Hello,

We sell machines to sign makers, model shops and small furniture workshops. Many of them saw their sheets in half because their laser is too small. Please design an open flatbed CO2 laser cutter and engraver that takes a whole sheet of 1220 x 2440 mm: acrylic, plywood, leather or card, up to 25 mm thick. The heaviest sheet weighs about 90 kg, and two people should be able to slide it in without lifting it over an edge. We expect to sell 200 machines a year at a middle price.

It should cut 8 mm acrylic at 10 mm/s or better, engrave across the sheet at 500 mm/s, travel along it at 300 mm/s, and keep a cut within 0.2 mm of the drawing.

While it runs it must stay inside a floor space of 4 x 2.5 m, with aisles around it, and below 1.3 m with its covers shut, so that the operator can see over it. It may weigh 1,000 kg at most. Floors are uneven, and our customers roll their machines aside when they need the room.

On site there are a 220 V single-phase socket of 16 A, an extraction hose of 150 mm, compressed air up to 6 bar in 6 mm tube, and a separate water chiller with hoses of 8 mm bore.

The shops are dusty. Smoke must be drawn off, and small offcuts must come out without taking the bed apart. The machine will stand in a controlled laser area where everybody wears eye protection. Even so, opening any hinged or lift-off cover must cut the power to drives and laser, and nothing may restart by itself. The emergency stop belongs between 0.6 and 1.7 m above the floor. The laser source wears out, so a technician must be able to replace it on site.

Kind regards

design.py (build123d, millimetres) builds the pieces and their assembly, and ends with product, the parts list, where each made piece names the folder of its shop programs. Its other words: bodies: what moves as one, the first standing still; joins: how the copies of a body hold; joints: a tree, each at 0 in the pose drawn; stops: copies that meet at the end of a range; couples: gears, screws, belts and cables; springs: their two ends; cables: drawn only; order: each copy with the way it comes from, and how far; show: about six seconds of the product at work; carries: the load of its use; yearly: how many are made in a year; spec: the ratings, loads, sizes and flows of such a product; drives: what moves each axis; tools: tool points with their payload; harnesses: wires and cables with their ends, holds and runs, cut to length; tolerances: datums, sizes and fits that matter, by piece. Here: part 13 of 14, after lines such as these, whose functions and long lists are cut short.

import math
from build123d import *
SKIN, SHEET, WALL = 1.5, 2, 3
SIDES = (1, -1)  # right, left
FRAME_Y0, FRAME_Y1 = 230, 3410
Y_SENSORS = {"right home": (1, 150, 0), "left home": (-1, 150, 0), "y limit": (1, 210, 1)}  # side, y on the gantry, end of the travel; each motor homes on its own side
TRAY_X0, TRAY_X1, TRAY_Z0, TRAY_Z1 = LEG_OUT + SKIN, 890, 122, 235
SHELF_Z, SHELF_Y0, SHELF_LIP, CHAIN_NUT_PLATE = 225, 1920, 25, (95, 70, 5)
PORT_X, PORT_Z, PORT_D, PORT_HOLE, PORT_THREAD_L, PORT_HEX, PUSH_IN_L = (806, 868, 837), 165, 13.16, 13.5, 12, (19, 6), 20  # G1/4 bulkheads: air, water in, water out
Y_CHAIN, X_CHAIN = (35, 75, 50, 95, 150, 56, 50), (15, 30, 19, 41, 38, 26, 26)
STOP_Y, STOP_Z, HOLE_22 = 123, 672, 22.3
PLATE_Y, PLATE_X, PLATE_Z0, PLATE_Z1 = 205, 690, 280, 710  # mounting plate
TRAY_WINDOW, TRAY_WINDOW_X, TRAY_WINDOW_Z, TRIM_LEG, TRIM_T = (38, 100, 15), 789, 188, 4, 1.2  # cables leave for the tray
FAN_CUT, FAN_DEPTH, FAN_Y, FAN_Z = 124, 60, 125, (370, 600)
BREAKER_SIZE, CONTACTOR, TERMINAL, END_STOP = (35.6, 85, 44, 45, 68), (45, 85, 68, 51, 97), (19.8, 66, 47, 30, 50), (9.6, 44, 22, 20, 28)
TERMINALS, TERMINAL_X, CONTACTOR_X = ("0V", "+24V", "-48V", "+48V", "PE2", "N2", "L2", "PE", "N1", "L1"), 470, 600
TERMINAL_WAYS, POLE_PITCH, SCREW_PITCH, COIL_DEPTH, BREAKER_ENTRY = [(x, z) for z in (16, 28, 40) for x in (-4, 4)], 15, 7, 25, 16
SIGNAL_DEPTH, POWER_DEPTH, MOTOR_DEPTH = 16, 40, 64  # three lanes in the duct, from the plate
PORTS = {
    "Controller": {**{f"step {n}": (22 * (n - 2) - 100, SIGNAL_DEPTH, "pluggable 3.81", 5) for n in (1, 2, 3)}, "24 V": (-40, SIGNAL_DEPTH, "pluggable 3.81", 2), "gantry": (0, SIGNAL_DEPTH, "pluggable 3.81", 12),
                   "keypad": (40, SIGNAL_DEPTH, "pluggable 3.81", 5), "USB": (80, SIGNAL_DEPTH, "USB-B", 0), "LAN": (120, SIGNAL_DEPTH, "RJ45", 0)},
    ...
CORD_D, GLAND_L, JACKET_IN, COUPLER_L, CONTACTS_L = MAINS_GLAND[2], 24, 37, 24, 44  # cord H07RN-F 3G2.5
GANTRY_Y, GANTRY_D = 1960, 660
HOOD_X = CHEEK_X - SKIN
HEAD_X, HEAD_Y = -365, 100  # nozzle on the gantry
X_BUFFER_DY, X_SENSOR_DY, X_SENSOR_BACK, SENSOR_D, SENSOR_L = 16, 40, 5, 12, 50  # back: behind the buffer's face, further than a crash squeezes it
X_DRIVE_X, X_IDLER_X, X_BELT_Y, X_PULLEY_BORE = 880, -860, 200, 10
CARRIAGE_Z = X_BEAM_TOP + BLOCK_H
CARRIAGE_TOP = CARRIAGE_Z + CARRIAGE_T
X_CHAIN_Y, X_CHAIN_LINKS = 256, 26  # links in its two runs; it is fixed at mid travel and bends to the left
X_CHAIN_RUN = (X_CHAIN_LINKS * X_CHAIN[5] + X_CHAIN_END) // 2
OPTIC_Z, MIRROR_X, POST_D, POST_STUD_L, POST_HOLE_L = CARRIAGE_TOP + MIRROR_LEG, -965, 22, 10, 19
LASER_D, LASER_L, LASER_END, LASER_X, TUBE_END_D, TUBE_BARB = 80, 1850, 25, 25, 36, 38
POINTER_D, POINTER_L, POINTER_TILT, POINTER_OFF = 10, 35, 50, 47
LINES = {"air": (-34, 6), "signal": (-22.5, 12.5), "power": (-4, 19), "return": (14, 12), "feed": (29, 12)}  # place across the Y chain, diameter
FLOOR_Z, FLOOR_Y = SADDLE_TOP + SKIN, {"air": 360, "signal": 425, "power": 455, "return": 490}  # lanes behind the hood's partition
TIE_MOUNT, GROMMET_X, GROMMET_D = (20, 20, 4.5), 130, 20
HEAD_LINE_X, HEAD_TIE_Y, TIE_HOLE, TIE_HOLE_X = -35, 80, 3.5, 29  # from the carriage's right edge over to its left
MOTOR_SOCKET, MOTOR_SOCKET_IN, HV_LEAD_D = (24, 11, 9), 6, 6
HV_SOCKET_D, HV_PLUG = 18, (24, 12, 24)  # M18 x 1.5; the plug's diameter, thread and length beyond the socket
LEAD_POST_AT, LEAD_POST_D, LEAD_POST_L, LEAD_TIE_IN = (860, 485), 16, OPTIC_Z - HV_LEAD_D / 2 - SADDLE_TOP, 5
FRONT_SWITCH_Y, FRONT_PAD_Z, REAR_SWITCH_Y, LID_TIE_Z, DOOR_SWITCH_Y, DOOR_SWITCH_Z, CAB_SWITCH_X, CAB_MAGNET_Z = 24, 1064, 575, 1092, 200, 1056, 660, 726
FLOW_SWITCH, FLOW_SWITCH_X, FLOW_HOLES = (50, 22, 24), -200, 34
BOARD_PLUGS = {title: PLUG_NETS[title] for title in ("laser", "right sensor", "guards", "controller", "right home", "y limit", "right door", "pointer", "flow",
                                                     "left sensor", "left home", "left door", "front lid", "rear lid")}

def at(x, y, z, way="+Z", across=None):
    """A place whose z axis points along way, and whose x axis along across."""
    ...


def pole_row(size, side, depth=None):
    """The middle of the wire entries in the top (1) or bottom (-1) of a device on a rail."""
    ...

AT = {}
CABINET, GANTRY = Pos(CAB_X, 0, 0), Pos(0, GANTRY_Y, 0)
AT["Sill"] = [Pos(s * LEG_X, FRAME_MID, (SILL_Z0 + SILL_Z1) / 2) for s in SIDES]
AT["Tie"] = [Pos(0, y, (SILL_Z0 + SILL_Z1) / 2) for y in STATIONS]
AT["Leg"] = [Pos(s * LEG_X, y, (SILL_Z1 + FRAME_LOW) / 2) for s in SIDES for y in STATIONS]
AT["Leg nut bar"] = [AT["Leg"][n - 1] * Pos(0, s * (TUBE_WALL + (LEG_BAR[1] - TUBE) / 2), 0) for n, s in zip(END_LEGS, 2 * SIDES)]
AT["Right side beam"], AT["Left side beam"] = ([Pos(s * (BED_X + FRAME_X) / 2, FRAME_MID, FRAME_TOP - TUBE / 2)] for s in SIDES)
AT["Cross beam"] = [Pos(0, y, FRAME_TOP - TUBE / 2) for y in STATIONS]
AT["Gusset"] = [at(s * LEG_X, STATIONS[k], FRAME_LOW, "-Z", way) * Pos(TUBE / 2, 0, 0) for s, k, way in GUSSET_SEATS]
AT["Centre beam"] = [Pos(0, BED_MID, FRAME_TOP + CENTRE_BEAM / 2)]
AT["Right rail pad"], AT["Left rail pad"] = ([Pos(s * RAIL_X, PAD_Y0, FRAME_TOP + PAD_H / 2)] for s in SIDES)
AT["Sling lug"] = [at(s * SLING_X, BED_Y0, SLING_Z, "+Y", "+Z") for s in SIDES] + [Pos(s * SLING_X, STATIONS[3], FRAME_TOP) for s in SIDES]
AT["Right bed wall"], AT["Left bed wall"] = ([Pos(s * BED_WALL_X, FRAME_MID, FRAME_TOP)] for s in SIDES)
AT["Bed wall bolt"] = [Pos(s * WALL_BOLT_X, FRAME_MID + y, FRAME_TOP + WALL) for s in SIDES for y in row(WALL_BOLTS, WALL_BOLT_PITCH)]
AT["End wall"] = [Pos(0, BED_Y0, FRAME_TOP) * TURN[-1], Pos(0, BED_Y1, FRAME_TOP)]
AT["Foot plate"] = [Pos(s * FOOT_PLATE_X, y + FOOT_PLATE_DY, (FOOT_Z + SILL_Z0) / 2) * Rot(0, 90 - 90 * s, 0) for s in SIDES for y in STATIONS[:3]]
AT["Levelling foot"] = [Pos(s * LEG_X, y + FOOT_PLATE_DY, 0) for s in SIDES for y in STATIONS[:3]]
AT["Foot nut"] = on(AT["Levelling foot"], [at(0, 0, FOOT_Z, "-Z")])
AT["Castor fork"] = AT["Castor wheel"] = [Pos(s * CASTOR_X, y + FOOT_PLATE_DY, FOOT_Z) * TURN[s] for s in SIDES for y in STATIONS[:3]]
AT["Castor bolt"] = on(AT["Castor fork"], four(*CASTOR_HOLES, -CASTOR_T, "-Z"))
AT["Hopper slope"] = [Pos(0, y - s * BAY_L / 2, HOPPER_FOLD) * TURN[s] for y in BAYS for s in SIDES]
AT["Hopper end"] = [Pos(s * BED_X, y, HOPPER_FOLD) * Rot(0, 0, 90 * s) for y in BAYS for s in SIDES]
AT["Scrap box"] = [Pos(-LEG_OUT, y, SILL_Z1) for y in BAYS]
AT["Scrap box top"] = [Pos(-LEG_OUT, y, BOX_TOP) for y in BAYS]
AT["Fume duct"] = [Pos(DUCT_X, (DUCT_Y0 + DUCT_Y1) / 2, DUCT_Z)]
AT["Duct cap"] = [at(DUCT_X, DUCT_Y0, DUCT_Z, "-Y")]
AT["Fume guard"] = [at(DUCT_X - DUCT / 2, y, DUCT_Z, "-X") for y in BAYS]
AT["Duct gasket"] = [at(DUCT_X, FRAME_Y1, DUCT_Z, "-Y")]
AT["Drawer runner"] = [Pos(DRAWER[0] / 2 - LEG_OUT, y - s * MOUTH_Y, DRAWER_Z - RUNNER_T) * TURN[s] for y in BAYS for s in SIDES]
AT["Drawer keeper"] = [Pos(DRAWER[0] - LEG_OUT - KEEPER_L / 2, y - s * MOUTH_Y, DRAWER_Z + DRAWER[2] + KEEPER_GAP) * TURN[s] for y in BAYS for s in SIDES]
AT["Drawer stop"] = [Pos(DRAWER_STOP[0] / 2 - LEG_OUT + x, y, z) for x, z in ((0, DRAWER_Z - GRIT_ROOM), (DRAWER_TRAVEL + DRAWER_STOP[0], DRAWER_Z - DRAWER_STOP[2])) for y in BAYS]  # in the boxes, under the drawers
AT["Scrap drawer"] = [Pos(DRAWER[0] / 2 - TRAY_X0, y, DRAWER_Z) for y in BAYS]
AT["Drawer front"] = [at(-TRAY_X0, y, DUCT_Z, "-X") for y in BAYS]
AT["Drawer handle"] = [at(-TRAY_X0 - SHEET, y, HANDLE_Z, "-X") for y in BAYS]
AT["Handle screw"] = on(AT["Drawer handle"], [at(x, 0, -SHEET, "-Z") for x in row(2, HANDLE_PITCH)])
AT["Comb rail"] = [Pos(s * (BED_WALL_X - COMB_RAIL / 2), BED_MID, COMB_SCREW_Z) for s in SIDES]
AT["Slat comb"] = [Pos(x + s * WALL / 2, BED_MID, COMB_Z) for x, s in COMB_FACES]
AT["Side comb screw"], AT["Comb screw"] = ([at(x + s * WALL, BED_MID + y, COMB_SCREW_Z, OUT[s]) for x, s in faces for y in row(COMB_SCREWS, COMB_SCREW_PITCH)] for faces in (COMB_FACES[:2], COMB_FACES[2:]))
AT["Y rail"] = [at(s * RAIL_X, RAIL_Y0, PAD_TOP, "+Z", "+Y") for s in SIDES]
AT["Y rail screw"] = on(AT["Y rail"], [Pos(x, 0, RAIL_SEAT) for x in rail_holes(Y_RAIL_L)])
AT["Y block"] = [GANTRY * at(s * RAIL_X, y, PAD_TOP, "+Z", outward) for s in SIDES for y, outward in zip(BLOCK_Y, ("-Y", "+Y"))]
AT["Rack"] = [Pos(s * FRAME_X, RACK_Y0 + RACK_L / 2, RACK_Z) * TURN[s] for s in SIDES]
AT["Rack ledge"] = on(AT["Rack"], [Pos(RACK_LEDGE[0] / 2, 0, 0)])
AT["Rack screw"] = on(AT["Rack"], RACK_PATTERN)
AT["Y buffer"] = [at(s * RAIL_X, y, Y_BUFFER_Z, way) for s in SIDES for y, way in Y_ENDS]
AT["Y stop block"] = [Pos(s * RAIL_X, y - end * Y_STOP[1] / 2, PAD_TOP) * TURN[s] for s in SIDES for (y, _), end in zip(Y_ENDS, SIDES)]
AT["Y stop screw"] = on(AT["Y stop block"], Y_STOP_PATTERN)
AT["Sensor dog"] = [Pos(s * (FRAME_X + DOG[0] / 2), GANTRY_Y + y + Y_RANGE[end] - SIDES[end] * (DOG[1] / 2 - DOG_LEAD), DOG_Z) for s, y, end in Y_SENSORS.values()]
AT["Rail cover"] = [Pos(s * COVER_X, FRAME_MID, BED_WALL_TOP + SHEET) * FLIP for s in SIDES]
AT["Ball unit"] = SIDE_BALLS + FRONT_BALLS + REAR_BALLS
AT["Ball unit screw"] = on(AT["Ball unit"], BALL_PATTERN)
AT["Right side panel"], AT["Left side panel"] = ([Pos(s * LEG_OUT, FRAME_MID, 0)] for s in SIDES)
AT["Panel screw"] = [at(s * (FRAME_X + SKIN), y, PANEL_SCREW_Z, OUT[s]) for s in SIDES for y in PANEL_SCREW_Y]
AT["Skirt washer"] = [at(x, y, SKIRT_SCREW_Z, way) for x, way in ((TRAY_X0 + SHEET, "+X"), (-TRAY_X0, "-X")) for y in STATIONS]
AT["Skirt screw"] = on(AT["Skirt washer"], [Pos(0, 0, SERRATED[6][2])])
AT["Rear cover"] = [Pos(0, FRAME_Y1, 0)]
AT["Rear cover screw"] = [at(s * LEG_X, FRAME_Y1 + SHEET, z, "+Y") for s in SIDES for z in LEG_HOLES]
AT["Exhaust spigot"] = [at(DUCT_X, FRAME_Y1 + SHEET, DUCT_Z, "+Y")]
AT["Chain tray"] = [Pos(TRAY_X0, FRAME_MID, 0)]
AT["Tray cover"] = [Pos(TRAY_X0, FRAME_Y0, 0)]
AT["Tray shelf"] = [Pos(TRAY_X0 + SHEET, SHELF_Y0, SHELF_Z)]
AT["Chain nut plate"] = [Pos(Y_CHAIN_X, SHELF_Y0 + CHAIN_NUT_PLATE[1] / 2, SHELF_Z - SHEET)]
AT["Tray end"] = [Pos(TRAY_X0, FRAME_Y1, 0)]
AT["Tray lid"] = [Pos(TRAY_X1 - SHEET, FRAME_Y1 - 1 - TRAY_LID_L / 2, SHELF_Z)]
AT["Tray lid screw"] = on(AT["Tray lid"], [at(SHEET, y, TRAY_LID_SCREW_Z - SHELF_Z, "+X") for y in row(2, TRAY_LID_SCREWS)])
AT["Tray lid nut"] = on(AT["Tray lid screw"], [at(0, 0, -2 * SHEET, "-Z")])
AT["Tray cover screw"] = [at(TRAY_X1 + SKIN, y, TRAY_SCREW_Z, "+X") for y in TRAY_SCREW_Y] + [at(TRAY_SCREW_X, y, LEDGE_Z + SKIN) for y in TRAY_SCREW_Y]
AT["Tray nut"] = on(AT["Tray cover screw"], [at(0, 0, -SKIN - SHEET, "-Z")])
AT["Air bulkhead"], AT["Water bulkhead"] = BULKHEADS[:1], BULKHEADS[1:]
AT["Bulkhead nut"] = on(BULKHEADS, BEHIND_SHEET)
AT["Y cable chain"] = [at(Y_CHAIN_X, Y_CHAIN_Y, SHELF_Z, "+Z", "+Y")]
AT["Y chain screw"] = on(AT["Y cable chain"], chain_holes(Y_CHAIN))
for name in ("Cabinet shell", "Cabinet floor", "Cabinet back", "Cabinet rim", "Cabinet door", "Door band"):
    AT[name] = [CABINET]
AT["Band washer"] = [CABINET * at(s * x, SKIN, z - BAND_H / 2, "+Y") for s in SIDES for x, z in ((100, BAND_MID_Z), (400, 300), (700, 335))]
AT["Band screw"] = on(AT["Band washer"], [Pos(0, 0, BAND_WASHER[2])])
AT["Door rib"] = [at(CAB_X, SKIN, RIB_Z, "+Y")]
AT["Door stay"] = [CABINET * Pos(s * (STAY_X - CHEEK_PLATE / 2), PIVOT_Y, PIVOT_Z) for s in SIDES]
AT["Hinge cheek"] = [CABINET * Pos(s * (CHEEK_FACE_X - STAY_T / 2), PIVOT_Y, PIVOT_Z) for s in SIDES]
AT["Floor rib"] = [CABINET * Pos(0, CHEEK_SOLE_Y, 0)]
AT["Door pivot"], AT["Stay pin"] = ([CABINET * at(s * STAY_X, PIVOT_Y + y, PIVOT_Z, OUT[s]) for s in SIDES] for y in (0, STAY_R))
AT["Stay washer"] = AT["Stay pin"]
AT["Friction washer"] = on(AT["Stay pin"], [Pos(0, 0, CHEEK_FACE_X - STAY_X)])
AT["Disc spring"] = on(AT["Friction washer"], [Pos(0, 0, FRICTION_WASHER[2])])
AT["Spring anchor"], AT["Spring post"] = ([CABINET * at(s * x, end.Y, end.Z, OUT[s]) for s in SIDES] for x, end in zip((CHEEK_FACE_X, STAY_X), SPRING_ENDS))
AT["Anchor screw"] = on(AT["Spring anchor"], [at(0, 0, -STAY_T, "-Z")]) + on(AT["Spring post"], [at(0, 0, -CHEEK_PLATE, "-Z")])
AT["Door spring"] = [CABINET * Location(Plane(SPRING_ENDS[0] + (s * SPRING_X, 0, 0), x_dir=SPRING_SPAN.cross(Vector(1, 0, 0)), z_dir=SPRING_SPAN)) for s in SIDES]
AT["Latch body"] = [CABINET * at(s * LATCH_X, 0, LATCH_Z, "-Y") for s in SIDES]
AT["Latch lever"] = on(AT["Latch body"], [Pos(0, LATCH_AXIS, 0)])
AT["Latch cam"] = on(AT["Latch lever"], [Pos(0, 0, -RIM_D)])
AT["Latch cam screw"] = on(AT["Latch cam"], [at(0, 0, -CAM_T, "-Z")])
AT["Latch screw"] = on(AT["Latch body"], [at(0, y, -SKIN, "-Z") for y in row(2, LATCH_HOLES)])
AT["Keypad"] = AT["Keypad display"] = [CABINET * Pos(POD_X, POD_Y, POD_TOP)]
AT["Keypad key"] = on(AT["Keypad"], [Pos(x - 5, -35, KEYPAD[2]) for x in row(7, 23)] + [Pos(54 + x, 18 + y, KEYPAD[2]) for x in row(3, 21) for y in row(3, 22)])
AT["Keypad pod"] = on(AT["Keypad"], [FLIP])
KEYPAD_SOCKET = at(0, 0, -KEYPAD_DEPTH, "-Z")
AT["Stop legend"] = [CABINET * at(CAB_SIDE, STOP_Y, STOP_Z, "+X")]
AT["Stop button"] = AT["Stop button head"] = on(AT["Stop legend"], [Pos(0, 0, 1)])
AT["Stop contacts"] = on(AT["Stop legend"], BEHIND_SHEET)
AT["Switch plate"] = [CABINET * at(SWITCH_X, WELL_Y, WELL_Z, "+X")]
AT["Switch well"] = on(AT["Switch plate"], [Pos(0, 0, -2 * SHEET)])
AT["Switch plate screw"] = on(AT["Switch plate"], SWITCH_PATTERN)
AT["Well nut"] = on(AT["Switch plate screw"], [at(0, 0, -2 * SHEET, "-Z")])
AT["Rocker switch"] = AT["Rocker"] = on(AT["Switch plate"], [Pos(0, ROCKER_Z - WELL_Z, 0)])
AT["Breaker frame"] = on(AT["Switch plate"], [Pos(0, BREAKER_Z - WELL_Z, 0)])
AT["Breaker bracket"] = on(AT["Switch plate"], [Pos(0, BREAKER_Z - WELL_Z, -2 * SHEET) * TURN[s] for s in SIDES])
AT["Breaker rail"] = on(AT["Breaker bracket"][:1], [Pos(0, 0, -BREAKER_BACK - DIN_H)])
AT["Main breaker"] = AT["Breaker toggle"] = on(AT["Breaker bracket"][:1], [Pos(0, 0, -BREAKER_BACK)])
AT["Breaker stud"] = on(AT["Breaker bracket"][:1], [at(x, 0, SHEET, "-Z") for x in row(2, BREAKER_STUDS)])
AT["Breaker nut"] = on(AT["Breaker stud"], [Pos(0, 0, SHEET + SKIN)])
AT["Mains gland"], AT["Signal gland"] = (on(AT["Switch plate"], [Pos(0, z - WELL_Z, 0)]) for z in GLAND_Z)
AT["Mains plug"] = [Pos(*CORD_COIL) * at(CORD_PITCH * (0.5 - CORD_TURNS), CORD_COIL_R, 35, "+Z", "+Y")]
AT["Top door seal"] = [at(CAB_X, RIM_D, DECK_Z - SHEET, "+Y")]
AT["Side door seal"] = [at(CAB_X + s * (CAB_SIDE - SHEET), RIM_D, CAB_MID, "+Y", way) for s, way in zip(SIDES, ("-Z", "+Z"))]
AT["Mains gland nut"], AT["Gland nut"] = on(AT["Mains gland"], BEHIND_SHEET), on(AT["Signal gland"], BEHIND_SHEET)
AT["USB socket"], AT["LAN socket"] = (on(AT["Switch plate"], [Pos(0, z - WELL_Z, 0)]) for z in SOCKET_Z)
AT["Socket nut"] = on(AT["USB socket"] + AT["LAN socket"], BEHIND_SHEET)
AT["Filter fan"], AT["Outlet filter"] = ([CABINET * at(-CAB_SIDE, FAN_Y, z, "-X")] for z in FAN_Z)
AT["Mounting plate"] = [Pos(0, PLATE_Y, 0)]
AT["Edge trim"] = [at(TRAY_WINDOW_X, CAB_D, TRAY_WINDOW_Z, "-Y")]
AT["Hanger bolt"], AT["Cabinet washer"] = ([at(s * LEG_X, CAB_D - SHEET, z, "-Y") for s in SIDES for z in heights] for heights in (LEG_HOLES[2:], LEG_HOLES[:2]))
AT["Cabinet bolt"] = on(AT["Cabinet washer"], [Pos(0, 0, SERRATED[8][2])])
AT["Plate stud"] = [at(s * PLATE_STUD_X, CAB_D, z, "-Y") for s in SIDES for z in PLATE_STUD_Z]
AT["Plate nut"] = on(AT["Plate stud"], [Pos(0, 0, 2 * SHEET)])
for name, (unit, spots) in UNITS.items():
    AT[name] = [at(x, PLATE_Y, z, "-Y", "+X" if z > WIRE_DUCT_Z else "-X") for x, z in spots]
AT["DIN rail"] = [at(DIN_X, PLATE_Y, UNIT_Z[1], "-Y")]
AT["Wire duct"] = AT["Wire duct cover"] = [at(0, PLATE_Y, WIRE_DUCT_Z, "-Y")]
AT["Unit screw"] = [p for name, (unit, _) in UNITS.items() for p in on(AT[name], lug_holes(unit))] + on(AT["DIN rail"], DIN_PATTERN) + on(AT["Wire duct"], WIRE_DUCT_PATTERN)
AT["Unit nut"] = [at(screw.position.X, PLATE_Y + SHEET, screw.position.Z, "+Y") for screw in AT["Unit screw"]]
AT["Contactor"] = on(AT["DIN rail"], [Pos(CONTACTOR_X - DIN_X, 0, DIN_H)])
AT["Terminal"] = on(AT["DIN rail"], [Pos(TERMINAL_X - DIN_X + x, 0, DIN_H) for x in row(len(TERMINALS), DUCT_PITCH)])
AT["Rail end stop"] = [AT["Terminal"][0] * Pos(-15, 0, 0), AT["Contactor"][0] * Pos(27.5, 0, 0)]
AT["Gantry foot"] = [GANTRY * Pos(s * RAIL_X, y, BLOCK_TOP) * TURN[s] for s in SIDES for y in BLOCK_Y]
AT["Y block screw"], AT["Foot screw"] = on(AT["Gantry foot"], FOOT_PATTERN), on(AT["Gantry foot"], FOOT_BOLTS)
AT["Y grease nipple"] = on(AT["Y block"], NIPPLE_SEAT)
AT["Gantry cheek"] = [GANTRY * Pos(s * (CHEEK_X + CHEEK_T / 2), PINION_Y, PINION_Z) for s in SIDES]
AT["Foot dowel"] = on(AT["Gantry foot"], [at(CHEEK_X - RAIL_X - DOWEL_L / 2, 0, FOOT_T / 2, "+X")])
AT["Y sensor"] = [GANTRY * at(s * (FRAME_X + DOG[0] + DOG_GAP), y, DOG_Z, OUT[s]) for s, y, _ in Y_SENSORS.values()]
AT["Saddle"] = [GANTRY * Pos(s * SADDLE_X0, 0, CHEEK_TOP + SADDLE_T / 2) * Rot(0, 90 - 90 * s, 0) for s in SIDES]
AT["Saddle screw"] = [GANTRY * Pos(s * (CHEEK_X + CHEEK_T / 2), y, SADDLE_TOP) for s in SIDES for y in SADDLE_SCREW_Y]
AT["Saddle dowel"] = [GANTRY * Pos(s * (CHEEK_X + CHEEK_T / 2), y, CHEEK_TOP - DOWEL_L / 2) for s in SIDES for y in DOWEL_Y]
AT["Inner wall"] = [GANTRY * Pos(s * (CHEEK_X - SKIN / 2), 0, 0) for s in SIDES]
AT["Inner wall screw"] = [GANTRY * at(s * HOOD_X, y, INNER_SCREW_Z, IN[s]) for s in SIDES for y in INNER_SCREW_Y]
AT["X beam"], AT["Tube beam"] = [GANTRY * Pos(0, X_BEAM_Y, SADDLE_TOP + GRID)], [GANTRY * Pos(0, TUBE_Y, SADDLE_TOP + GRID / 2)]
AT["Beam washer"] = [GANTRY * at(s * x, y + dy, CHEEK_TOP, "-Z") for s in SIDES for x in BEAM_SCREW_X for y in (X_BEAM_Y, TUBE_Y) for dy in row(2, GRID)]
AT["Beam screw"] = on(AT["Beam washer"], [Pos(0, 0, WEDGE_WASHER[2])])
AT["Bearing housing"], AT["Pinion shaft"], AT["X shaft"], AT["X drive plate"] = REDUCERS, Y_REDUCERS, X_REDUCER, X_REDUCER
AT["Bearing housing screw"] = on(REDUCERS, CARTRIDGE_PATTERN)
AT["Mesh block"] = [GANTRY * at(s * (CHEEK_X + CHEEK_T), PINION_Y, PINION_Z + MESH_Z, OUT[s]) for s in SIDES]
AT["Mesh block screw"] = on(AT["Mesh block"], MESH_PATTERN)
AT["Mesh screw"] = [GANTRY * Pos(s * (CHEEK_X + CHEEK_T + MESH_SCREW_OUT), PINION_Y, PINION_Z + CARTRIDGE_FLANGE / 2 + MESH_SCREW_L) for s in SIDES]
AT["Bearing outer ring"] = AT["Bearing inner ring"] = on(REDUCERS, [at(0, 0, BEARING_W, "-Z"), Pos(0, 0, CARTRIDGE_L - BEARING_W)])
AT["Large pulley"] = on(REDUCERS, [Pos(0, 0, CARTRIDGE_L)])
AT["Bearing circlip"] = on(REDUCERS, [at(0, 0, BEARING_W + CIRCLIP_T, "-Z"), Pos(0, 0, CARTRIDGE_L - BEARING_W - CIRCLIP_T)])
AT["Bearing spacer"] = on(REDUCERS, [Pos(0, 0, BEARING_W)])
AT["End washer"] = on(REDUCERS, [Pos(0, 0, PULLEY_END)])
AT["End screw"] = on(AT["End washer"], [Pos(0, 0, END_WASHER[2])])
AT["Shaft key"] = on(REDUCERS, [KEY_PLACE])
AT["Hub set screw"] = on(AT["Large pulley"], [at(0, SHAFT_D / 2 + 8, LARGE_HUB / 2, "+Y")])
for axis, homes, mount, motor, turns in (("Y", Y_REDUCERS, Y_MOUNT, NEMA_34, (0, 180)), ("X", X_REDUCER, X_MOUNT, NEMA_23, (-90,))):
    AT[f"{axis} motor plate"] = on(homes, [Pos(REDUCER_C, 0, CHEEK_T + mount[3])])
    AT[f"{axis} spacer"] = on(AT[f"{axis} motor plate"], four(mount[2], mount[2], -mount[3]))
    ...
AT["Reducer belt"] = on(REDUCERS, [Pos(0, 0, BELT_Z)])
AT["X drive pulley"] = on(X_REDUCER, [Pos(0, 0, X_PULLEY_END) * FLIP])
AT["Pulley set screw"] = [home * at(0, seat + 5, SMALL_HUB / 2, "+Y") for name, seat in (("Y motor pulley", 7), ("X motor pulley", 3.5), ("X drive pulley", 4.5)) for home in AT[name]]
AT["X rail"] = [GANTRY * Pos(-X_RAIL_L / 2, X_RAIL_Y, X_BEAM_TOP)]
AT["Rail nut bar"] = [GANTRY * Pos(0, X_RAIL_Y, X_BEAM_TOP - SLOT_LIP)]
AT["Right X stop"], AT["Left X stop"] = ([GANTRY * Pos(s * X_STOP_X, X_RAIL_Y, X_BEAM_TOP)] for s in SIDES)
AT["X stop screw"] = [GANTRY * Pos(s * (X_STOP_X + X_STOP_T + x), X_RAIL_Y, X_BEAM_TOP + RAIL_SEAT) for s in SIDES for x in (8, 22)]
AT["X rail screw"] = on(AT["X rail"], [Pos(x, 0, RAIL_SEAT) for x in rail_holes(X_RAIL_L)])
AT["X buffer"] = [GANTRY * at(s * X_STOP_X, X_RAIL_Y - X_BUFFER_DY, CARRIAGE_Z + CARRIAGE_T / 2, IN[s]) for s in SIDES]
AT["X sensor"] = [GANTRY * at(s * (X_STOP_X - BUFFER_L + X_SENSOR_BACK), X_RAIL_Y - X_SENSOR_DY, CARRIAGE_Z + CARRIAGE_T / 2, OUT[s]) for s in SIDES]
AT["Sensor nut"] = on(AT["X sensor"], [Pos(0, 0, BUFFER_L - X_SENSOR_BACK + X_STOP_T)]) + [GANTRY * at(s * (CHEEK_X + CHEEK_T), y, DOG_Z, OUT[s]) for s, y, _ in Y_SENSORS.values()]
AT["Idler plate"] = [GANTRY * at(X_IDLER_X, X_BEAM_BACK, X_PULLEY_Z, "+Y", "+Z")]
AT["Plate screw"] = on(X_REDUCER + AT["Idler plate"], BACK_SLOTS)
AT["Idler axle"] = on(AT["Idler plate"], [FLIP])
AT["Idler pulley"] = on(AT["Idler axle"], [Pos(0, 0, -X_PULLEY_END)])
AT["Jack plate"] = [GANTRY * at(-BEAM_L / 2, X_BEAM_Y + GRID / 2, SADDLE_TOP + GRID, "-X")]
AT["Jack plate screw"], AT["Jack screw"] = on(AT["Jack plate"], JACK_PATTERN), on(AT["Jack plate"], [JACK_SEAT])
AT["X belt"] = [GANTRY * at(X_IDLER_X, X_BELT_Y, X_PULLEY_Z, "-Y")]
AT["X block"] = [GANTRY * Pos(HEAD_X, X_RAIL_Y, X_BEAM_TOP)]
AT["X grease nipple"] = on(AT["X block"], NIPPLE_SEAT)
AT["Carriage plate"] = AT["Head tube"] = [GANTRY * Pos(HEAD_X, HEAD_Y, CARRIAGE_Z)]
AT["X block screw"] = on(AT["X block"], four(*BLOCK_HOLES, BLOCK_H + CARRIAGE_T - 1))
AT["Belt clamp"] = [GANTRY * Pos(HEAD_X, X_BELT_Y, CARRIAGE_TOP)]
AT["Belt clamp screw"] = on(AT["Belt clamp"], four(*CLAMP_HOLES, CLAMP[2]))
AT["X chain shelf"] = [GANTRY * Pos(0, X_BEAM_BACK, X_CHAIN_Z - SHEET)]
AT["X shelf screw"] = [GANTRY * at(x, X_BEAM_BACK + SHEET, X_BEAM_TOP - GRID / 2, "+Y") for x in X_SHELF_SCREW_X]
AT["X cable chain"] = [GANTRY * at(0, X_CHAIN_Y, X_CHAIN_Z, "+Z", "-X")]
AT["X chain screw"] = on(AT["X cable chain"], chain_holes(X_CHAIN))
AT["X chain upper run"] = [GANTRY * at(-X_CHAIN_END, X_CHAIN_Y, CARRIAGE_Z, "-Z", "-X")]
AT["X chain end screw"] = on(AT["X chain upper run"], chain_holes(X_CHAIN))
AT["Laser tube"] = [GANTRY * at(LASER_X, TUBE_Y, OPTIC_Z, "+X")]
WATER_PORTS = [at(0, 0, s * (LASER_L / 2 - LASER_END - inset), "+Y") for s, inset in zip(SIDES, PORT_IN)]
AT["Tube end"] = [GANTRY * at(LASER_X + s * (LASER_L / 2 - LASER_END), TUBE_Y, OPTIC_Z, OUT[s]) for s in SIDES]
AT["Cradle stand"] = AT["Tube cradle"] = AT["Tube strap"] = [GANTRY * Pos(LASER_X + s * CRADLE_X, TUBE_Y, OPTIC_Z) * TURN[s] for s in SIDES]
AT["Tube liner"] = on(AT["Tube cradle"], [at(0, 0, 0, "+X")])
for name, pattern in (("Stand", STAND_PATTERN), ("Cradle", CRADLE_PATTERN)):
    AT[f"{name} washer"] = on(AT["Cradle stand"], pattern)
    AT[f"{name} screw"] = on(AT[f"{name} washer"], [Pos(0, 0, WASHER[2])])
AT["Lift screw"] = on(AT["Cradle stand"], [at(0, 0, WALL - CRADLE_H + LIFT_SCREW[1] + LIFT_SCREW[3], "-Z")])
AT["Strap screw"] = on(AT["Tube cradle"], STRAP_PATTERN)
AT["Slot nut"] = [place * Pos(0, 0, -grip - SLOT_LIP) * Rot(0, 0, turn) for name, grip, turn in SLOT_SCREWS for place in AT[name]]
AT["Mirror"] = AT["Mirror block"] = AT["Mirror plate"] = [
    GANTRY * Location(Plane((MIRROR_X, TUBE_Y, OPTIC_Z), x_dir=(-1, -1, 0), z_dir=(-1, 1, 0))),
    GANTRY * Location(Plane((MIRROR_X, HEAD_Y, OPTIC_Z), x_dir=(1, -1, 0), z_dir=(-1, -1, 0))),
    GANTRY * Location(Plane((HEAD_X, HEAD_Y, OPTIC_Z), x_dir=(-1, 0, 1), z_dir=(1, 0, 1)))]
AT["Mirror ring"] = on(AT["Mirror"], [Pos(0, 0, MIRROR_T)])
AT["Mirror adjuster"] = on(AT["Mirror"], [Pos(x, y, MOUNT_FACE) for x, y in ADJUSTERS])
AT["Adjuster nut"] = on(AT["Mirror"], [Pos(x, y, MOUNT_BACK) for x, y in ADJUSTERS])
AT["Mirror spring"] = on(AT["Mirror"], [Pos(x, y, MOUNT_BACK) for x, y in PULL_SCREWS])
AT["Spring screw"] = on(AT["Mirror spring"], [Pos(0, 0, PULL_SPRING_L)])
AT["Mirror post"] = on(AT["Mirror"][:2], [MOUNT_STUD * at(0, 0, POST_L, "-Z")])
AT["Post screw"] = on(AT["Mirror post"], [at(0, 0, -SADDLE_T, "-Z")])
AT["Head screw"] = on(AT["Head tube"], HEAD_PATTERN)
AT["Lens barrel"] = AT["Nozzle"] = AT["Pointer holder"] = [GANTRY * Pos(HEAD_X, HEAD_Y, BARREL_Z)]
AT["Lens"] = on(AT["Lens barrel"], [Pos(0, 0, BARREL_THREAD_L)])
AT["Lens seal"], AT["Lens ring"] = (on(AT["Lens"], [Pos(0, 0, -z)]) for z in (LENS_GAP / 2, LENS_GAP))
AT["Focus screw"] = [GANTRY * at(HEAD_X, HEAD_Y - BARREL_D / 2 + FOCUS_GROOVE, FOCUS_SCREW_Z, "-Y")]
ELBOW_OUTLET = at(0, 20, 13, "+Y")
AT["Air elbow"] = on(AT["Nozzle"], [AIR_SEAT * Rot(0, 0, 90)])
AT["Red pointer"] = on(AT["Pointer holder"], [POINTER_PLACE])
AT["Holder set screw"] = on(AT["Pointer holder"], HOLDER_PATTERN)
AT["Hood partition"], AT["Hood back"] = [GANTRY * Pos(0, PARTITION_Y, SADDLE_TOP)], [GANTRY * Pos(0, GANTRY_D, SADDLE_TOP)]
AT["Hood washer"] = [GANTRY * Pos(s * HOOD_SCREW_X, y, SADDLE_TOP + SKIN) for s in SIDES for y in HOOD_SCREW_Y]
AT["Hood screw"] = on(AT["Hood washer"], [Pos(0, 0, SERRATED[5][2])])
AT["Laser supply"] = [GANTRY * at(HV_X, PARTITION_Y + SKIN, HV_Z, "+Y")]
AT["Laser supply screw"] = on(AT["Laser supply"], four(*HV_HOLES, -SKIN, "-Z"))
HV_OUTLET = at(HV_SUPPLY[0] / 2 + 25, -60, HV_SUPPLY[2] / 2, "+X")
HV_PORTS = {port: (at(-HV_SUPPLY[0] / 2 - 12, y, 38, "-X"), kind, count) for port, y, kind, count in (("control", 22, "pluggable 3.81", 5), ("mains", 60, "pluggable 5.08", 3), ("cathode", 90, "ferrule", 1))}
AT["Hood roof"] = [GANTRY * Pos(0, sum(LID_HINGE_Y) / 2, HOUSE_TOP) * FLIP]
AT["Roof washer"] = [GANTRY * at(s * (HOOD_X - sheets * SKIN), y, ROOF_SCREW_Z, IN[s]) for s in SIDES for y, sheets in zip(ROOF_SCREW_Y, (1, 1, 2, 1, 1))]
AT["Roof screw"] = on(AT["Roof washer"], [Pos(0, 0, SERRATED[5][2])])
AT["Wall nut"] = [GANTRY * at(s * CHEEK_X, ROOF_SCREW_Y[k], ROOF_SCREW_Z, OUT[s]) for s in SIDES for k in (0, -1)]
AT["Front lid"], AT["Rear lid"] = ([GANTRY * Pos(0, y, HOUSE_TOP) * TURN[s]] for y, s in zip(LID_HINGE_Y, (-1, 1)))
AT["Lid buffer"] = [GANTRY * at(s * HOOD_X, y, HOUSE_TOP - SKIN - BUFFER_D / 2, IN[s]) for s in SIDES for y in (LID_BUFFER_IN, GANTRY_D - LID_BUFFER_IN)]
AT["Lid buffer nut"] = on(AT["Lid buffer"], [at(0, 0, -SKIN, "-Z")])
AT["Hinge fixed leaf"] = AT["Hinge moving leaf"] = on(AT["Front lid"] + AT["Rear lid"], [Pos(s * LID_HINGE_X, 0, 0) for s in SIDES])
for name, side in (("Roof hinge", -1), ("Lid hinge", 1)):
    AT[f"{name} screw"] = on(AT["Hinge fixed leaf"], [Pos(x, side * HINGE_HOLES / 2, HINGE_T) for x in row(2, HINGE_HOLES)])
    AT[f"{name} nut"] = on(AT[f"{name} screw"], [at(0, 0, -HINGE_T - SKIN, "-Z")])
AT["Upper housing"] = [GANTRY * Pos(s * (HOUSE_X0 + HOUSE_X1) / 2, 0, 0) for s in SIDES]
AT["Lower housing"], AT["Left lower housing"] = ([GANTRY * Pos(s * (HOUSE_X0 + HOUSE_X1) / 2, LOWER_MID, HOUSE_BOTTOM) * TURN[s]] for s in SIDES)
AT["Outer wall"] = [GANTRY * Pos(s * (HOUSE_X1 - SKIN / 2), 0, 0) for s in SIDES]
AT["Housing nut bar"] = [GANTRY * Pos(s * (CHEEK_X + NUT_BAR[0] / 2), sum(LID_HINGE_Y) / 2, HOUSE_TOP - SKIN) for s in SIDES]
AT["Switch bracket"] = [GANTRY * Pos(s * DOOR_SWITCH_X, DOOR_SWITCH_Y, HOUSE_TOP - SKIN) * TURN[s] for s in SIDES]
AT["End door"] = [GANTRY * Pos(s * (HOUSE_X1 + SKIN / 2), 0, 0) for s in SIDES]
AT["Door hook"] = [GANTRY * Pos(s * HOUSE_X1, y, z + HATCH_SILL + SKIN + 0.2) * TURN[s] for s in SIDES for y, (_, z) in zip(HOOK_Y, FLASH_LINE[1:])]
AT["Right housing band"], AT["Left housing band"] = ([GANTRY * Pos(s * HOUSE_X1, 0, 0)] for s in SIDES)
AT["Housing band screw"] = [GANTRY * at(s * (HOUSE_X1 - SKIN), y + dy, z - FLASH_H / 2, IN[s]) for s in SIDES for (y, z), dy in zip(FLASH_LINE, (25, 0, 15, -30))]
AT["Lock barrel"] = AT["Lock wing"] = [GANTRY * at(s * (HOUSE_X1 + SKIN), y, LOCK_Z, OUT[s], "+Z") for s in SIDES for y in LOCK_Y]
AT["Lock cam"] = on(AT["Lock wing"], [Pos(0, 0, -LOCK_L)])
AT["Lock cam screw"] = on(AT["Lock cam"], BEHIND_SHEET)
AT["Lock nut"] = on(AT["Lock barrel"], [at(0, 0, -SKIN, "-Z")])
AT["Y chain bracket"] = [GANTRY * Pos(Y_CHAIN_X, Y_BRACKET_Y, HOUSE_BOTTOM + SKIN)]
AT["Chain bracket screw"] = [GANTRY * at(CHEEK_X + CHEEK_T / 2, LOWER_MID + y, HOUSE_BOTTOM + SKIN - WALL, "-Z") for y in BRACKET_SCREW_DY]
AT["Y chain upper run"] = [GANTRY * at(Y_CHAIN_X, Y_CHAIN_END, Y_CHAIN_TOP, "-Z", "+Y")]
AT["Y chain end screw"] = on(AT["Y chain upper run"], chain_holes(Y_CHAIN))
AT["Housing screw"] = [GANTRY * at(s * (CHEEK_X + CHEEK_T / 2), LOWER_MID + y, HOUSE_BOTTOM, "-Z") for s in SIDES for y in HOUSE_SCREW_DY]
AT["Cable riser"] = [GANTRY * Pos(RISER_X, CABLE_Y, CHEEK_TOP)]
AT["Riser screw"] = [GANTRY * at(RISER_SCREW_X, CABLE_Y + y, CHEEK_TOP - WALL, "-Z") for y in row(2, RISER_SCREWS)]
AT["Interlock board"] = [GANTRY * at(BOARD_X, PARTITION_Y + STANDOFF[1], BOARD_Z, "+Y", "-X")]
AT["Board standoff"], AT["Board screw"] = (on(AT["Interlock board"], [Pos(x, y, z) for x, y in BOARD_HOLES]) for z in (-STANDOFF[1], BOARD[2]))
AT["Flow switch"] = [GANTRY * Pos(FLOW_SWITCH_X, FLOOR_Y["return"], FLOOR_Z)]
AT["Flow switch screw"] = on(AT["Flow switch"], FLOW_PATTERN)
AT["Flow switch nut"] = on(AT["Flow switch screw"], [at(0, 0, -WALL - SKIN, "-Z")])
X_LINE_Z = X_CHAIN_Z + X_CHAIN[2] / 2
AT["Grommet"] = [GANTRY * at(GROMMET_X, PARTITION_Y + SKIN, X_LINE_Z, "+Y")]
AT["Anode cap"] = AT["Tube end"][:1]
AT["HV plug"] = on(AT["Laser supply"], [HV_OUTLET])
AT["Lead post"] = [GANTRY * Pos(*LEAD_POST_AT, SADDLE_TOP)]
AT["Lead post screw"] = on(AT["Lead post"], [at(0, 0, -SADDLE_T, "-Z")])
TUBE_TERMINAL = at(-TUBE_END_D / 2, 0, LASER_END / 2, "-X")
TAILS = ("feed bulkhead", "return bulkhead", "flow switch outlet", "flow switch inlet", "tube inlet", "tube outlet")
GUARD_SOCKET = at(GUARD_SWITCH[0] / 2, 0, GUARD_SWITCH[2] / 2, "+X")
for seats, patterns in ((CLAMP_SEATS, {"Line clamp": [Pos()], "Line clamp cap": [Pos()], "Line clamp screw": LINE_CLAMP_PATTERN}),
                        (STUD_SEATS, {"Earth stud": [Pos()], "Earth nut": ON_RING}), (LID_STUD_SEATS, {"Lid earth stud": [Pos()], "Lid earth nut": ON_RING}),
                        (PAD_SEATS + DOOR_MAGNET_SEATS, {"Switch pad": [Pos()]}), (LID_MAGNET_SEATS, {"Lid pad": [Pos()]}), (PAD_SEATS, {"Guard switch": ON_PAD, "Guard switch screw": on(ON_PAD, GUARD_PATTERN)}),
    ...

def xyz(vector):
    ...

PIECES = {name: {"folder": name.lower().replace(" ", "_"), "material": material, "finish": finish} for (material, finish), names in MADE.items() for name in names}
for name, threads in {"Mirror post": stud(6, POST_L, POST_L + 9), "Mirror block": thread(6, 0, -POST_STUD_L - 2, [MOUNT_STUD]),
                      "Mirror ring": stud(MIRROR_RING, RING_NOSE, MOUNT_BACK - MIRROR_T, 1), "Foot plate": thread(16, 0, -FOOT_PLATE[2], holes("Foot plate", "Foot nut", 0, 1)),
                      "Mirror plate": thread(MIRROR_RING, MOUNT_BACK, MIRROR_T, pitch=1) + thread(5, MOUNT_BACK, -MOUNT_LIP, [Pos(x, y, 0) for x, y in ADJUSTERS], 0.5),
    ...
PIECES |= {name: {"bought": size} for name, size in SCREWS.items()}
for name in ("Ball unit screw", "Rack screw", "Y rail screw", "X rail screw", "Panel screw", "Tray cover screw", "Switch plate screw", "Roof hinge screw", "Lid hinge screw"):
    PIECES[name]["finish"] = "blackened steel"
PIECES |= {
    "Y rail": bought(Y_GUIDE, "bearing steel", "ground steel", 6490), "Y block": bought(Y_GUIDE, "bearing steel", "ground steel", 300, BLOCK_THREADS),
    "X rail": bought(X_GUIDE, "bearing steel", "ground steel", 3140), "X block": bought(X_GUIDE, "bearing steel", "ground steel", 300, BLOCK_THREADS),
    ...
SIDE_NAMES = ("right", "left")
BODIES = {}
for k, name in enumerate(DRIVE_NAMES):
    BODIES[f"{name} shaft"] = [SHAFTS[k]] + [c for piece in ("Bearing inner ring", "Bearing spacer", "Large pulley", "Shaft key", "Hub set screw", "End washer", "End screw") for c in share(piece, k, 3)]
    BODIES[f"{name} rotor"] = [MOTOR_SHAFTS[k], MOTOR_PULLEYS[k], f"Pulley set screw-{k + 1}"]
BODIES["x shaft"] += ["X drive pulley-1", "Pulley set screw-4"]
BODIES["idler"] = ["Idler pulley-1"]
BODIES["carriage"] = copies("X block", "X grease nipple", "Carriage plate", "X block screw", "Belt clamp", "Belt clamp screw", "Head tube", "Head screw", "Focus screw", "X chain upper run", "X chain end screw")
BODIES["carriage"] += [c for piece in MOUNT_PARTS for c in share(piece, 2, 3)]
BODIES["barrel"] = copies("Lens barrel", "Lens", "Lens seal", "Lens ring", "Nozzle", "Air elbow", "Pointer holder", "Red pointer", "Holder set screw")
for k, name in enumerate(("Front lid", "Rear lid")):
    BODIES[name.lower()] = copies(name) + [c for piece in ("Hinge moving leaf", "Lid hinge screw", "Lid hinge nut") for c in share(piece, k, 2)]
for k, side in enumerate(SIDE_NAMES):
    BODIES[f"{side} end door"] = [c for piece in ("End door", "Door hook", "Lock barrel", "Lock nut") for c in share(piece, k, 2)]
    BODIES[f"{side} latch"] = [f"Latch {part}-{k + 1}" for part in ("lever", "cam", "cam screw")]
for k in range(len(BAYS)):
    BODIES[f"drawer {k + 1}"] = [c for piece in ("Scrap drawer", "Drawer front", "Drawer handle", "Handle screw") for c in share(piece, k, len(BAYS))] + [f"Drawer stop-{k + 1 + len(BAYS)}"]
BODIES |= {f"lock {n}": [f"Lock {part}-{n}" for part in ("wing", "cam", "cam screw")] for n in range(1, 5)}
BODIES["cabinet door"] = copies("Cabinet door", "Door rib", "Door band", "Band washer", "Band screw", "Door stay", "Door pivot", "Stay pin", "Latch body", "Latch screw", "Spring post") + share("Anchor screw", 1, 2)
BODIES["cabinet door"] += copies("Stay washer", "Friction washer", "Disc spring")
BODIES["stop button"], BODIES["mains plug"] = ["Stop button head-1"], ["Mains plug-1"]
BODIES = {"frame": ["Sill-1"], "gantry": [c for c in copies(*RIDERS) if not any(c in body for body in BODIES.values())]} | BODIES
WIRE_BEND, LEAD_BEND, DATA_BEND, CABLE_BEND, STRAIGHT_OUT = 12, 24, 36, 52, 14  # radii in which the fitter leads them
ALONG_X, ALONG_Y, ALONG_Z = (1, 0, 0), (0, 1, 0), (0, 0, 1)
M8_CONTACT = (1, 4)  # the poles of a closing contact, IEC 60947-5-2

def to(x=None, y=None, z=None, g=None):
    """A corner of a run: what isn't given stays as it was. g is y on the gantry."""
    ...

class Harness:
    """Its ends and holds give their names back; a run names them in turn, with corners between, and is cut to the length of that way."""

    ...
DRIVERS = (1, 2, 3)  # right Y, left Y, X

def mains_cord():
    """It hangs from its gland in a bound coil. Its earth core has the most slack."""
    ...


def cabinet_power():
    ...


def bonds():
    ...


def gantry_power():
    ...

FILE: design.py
def gantry_end_signals(h, k, ties, titles):
    """The sensors and the door switch at one end of the gantry, the way along the floor and the fan of plugs at the board. Gives the breakout at that end."""
    s, side, d = SIDES[k], SIDE_NAMES[k], (15.5, 12.5)[k]
    y_sensors = {title: f"Y sensor-{n}" for n, (title, sensor) in enumerate(Y_SENSORS.items(), 1) if sensor[0] == s}
    lane, height = FLOOR_Y["signal"], FLOOR_Z + TIE_MOUNT[2] + d / 2
    fork, (foot,) = h.hold(f"{side} end", (s * 735, GANTRY_Y + lane, height), ALONG_X), h.ties("board", d, k, k + 1)
    fan = h.hold("fan", h.spots[foot] + (0, 0, 20), ALONG_Z)
    h.run(fork, *h.ties("floor signal", d, *ties)[::s], to(x=h.spots[foot].X), *h.ties("floor board", d, k, k + 1), to(y=h.spots[foot].Y), foot, fan, bend=CABLE_BEND, cover="ties")
    for plug in map(h.plug, (f"{side} sensor", f"{side} door", *y_sensors, *titles)):
        h.run(fan, to(z=h.spots[fan].Z + 15), to(*xyz(h.spots[plug] - (0, 0, 15))), plug, bend=CABLE_BEND if "controller" in plug else LEAD_BEND)
    sensor, door = h.end(f"{side} sensor", f"X sensor-{k + 1}", "lead", Pos(0, 0, SENSOR_L)), h.end(f"{side} door", f"Guard switch-{k + 1}", "M8 4", GUARD_SOCKET)
    wall, tie, under = h.ties("x sensor", 4.3, k, k + 1) + h.ties("door", 4.8, k, k + 1) + h.ties("y sensor", 4.3 * len(y_sensors), k, k + 1)
    h.run(sensor, to(x=s * 780), to(h.spots[wall].X, z=h.spots[wall].Z, g=175), wall, to(g=225), to(x=s * (HOOD_X - 3), g=265), to(g=350), to(x=s * 785, g=lane, z=height), fork, bend=LEAD_BEND)
    if s > 0:  # down outside the X motor
        h.run(door, to(g=300), to(x=990, g=405, z=870), to(x=950, g=lane, z=h.spots[tie].Z), tie, to(x=860), to(x=800, z=height), fork, bend=LEAD_BEND)
    else:  # high over the laser's path
        h.run(door, to(y=h.spots[tie].Y), to(x=h.spots[tie].X), tie, to(z=960), to(x=-830, g=400, z=880), to(x=-790, g=lane, z=height), fork, bend=LEAD_BEND)
    for title, copy in y_sensors.items():
        h.run(h.end(title, copy, "lead", Pos(0, 0, SENSOR_L)), to(x=h.spots[under].X), to(z=h.spots[under].Z), under, bend=LEAD_BEND)
    h.run(under, to(g=302), to(z=900), to(s * 810, *xyz(h.spots[fork])[1:]), fork, bend=LEAD_BEND)
    for title in (sensor, *y_sensors):
        h.cable("3x0.25 cable", f"{title} plug", title, BOARD_PLUGS[title], colours=SENSOR_COLOURS)
    h.cable("4x0.25 cable", f"{door} plug", door, BOARD_PLUGS[door])
    return fork


def controls():
    h, y = Harness("Controls"), PLATE_Y - SIGNAL_DEPTH
    plus, minus = (h.block(net, [(net, way) for way in range(ways)]) for net, ways in (("+24V", 5), ("0V", 5)))
    supply, ports = h.port("Control supply", "24 V"), {port: h.port("Controller", port) for port in PORTS["Controller"]}
    drivers = [h.port("Stepper driver", "step", n) for n in DRIVERS]
    safety = {port: h.port("Safety relay", port) for port in PORTS["Safety relay"]}
    coil, feedback = (h.end(name, "Contactor-1", "ferrule", pole_row(CONTACTOR, s, COIL_DEPTH), pitch=POLE_PITCH) for name, s in zip(("coil", "mirror contact"), SIDES))
    taps = [(end, 40) for end in drivers] + [(end, {"s": -40, "2": 20, "g": 60}.get(port[0], 40)) for port, end in ports.items()] + [(supply, 20), (plus, -20), (minus, -20)]
    taps += [(end, 40 if port == "guards" else 20) for port, end in safety.items()] + [(feedback, -20)]
    fan = h.end("cabinet fan", "Filter fan-1", "lead", at(53, -53, -FAN_DEPTH, "-Z"))
    mouth = h.duct(SIGNAL_DEPTH, taps + [(coil, -20, to(z=h.spots[coil].Z + 20), to(x=CONTACTOR_X + 40)), (fan, 20, to(x=-700))])
    keypad = h.socket("keypad", "Keypad-1", KEYPAD_SOCKET, "pluggable 3.81", 5)
    stop, rocker = h.socket("stop", "Stop contacts-1", Pos(0, 0, CONTACTS_L), "ferrule", 4), h.end("rocker", "Rocker switch-1", "flag", at(0, 3.2, -24, "+Y"), pitch=SCREW_PITCH)
    door = h.end("cabinet door", "Guard switch-5", "M8 4", GUARD_SOCKET)
    up, down = h.ties("keypad", 11), h.ties("socket", 14)
    high, low = h.hold("high", h.spots[up[-1]] + (0, 0, 20), ALONG_Z), h.hold("low", h.spots[down[-1]] - (0, 0, 20), ALONG_Z)
    h.run(mouth, to(x=700), to(*xyz(h.spots[high])[:2]), *up, high, bend=DATA_BEND, cover="spiral")
    h.run(high, to(z=685), to(*xyz(h.spots[keypad])[:2], 715), keypad, bend=DATA_BEND)
    h.run(high, to(z=STOP_Z), to(815, STOP_Y), stop, dressed=True)
    h.run(high, to(z=h.spots[door].Z), to(x=745, y=h.spots[door].Y), door, dressed=True)
    h.run(mouth, to(x=730), to(*xyz(h.spots[rocker])[:2], 520), rocker, dressed=True)
    h.run(mouth, to(x=700), to(*xyz(h.spots[low])[:2]), *down, low, bend=CABLE_BEND)
    for port, by, kind, d in (("USB", "USB-A", "USB cable", 4.5), ("LAN", "RJ45", "Cat6", 5.5)):
        coupler = h.end(port, f"{port} socket-1", by, at(0, 0, -COUPLER_L, "-Z"))
        h.run(low, to(z=305), to(780, *xyz(h.spots[coupler])[1:]), coupler, bend=DATA_BEND)
        h.cable(kind, ports[port], coupler, d=d)
    for n, driver in zip(DRIVERS, drivers):
        h.cable("4x0.25 screened twisted-pair cable", ports[f"step {n}"], driver, [f"{signal}{n}{pole}" for signal in ("STEP", "DIR") for pole in "+-"] + ["SCREEN"], 0.02)
    h.cable("4x0.25 screened twisted-pair cable", ports["keypad"], keypad, ("KEYPAD+", "KEYPAD-", "BUS A", "BUS B", "SCREEN"), 0.13)
    for net, load, amps in (("COIL", coil, 0.25), ("ON", ports["24 V"], 0.9)):  # each through a safety contact of its own
        h.wire(plus, plus, safety["contacts"], "0.5 mm2 red", amps)
        h.wire(net, safety["contacts"], load, "0.5 mm2 violet", amps)
        h.wire(minus, minus, load, "0.5 mm2 black", amps)
    for net, colour in ((plus, "red"), (minus, "black")):
        for end, amps in ((supply, 1.5), (fan, 0.2), (safety["24 V"], 0.13)):
            h.wire(net, net, end, f"0.5 mm2 {colour}", amps)
    for port, contact, loops in (("stop", stop, ("STOP A", "STOP B")), ("door", door, ("DOOR A", "DOOR B")), ("reset", rocker, ("START",)), ("reset", feedback, ("FEEDBACK",))):
        for net in (f"{loop} {way}" for loop in loops for way in ("OUT", "IN")):
            h.wire(net, safety[port], contact, "0.5 mm2 violet", 0.02)
    fixed, riser = h.y_chain("signal")
    tray = h.ties("tray signal", LINES["signal"][1])
    h.run(low, to(z=300), to(TRAY_WINDOW_X, 150, 200), to(y=280), to(h.spots[tray[0]].X, 400, h.spots[tray[0]].Z), *tray, to(y=1500), to(h.spots[fixed].X, 1650), to(y=1850, z=h.spots[fixed].Z), fixed, bend=CABLE_BEND)
    fork = gantry_end_signals(h, 0, (0, 5), ("controller", "guards"))
    h.run(riser, to(z=865), to(820, *xyz(h.spots[fork])[1:]), fork, bend=CABLE_BEND)
    h.cable("4x0.25 chain cable", safety["guards"], "guards plug", BOARD_PLUGS["guards"])
    h.cable("12x0.25 screened chain cable", ports["gantry"], "controller plug", BOARD_PLUGS["controller"], 0.2)


def left_signals():
    h = Harness("Left signals")
    fork = gantry_end_signals(h, 1, (5, 10), ("front lid", "rear lid"))
    for k, (title, ties) in enumerate((("front lid", h.ties("lid", 4.8, 0, 2)), ("rear lid", h.ties("lid", 4.8, 2)))):
        switch = h.end(title, f"Guard switch-{k + 3}", "M8 4", GUARD_SOCKET)
        rise = [to(g=100), to(h.spots[ties[0]].X, g=165, z=LID_TIE_Z)] * (k == 0)
        h.run(switch, *rise, *ties, to(g=FLOOR_Y["signal"] - 3 * SIDES[k]), to(-785, *xyz(h.spots[fork])[1:]), fork, bend=LEAD_BEND)
        h.cable("4x0.25 cable", f"{title} plug", switch, BOARD_PLUGS[title])


def laser_leads():
    h = Harness("Laser control")
    plug, supply = h.plug("laser"), h.socket("laser supply", "Laser supply-1", *HV_PORTS["control"])
    tie, = h.ties("laser", 5.3)
    h.run(plug, to(None, *xyz(h.spots[tie])[1:]), tie, to(x=195), to(235, h.spots[supply].Y), supply, bend=DATA_BEND)
    h.cable("4x0.25 screened cable", plug, supply, BOARD_PLUGS["laser"], 0.02)

    h = Harness("Flow switch lead")
    plug, switch = h.plug("flow"), h.end("flow switch", "Flow switch-1", "M8 3", Pos(0, 0, FLOW_SWITCH[2]))
    h.run(plug, to(z=975), to(g=350, z=950), to(*xyz(h.spots[switch])[:2]), switch, bend=LEAD_BEND)
    h.cable("2x0.25 cable", plug, switch, BOARD_PLUGS["flow"], poles=M8_CONTACT)

    h = Harness("Anode lead")
    outlet, anode = h.end("outlet", "Laser supply-1", "mould", HV_OUTLET * Pos(0, 0, HV_PLUG[2]), drawn="HV plug-1"), h.end("anode", "Tube end-1", "lead", TUBE_TERMINAL)
    post = h.hold("post", (GANTRY * Pos(*LEAD_POST_AT, OPTIC_Z)).position, ALONG_X, tie="Lead post-1")
    h.run(outlet, to(x=725), to(785, *xyz(h.spots[post])[1:]), post, to(x=h.spots[anode].X), anode, bend=DATA_BEND)
    h.cable("1x0.75 silicone cable 50 kV", outlet, anode, ["HV"], 0.032, colours=["red"], d=HV_LEAD_D)

    h = Harness("Cathode lead")
    cathode, supply, ties = h.end("cathode", "Tube end-2", "lead", TUBE_TERMINAL), h.socket("laser supply", "Laser supply-1", *HV_PORTS["cathode"]), h.ties("cathode", 2.4)
    h.run(cathode, to(y=h.spots[ties[0]].Y), to(z=h.spots[ties[0]].Z), *ties, to(x=235), to(g=470, z=h.spots[supply].Z), to(y=h.spots[supply].Y), supply, dressed=True)
    h.wire("HV RETURN", cathode, supply, "0.75 mm2 silicone black", 0.032)


def hose(h, line, inlet, first_clamp=1):
    """From its bulkhead forward under the shelf, back up into the Y chain and up the riser; gives the riser's upper clamp."""
    d, (fixed, riser) = LINES[line][1], h.y_chain(line, first_clamp)
    h.run(inlet, to(y=FRAME_Y1 - 100), to(h.spots[fixed].X, FRAME_Y1 - 350, TRAY_Z0 + SHEET + d / 2 + 0.5), to(y=SHELF_Y0 - 70), to(z=h.spots[fixed].Z), fixed, bend=min(CABLE_BEND, 4 * d), dressed=True, **{"in": "Chain tray-1"})
    return riser


def water():
    h, top, d = Harness("Cooling water"), OPTIC_Z + TUBE_BARB + 60, LINES["feed"][1]
    inlet, outlet, switch_out, switch_in, tube_in, tube_out = map(h.tail, TAILS)
    h.run(hose(h, "feed", inlet), to(z=880), to(x=935, g=400, z=top), to(*xyz(h.spots[tube_in])[:2]), tube_in, bend=CABLE_BEND)
    ties = h.ties("floor return", d)
    h.run(hose(h, "return", outlet, 5), to(z=865), to(800, *xyz(h.spots[ties[0]])[1:]), *ties[:3], switch_out, bend=CABLE_BEND)
    h.run(switch_in, *ties[3:], to(x=-905, g=475, z=855), to(z=top), to(*xyz(h.spots[tube_out])[:2]), tube_out, bend=CABLE_BEND)
    for a, b in ((inlet, tube_in), (switch_out, outlet), (tube_out, switch_in)):
        h.cable("silicone hose", a, b, d=d)


def head_lines():
    h, d = Harness("Air and pointer"), 8.8
    inlet = h.end("air bulkhead", "Air bulkhead-1", "fitting", at(0, 0, -PUSH_IN_L, "-Z"))
    riser = hose(h, "air", inlet)
    ties, (fixed,) = h.ties("floor air", LINES["air"][1]), h.ties("x chain", d)
    moving = h.hold("chain end", (HEAD_X + TIE_HOLE_X, GANTRY_Y + X_CHAIN_Y, CARRIAGE_Z - 8), -Vector(ALONG_X), tie="Carriage plate-1")
    fork, plug = h.hold("grommet", (AT["Grommet"][0] * Pos(0, 0, 25)).position, ALONG_Y), h.plug("pointer")
    h.run(riser, to(z=855), to(820, g=FLOOR_Y["air"], z=850), *ties, to(GROMMET_X, z=X_LINE_Z), fork, to(g=X_CHAIN_Y), fixed, bend=25)
    wall, = h.ties("board", 4.2, 2)
    h.run(plug, to(z=995), to(y=h.spots[wall].Y, z=950), wall, to(z=895), to(g=FLOOR_Y["air"], z=880), to(GROMMET_X, z=X_LINE_Z + 10), fork, bend=LEAD_BEND)
    h.chain(fixed, moving, X_CHAIN, X_CHAIN_RUN)
    x, z = HEAD_X + HEAD_LINE_X, CARRIAGE_TOP + d / 2
    edge, front = h.hold("carriage edge", (x, GANTRY_Y + HEAD_TIE_Y, z), ALONG_Y, tie="Carriage plate-1"), h.hold("head", (x, GANTRY_Y + 42, z - 35), ALONG_Z)
    rear, side = h.ties("carriage", d)
    h.run(moving, to(x=HEAD_X + 85), to(g=235, z=z + 22), rear, to(x=x - 3), to(g=X_BELT_Y - 10), side, edge, to(g=42), front, bend=30)
    elbow, pointer = h.end("nozzle", "Air elbow-1", "fitting", ELBOW_OUTLET), h.end("pointer", "Red pointer-1", "lead", Pos(0, 0, POINTER_L))
    h.run(front, to(z=z - 55), to(x - 45, *xyz(h.spots[elbow])[1:]), elbow, bend=32, slack=40)
    h.run(front, to(z=z - 50), to(x - 50, g=60, z=z - 70), to(*xyz((AT["Red pointer"][0] * Pos(0, 0, POINTER_L + 35)).position)), pointer, bend=25, slack=15)
    h.cable("PU hose", inlet, elbow, d=LINES["air"][1])
    h.cable("2x0.25 chain cable", plug, pointer, BOARD_PLUGS["pointer"], 0.03)


SENSOR_COLOURS = ("brown", "black", "blue")
for lay in (controls, cabinet_power, mains_cord, gantry_power, bonds, left_signals, laser_leads, water, head_lines):
    lay()
PLUG_TIE = [AT["Mains plug"][0] * Pos(-5, -4.5, 4 + k / 2) * Rot(0, 0, 45 + 90 * k) * Pos(13, 0, 0) for k in range(9)]  # a twist tie binds the plug to the coil
TUBE_PORTS = [xyz((AT["Laser tube"][0] * port * Pos(0, 0, TUBE_BARB - 2)).position) for port in WATER_PORTS]

product = {
    "name": "CO2 laser cutting and engraving machine 1300 x 2500, 180 W",
    "yearly": 200,
    "pieces": PIECES,
    "bodies": BODIES,
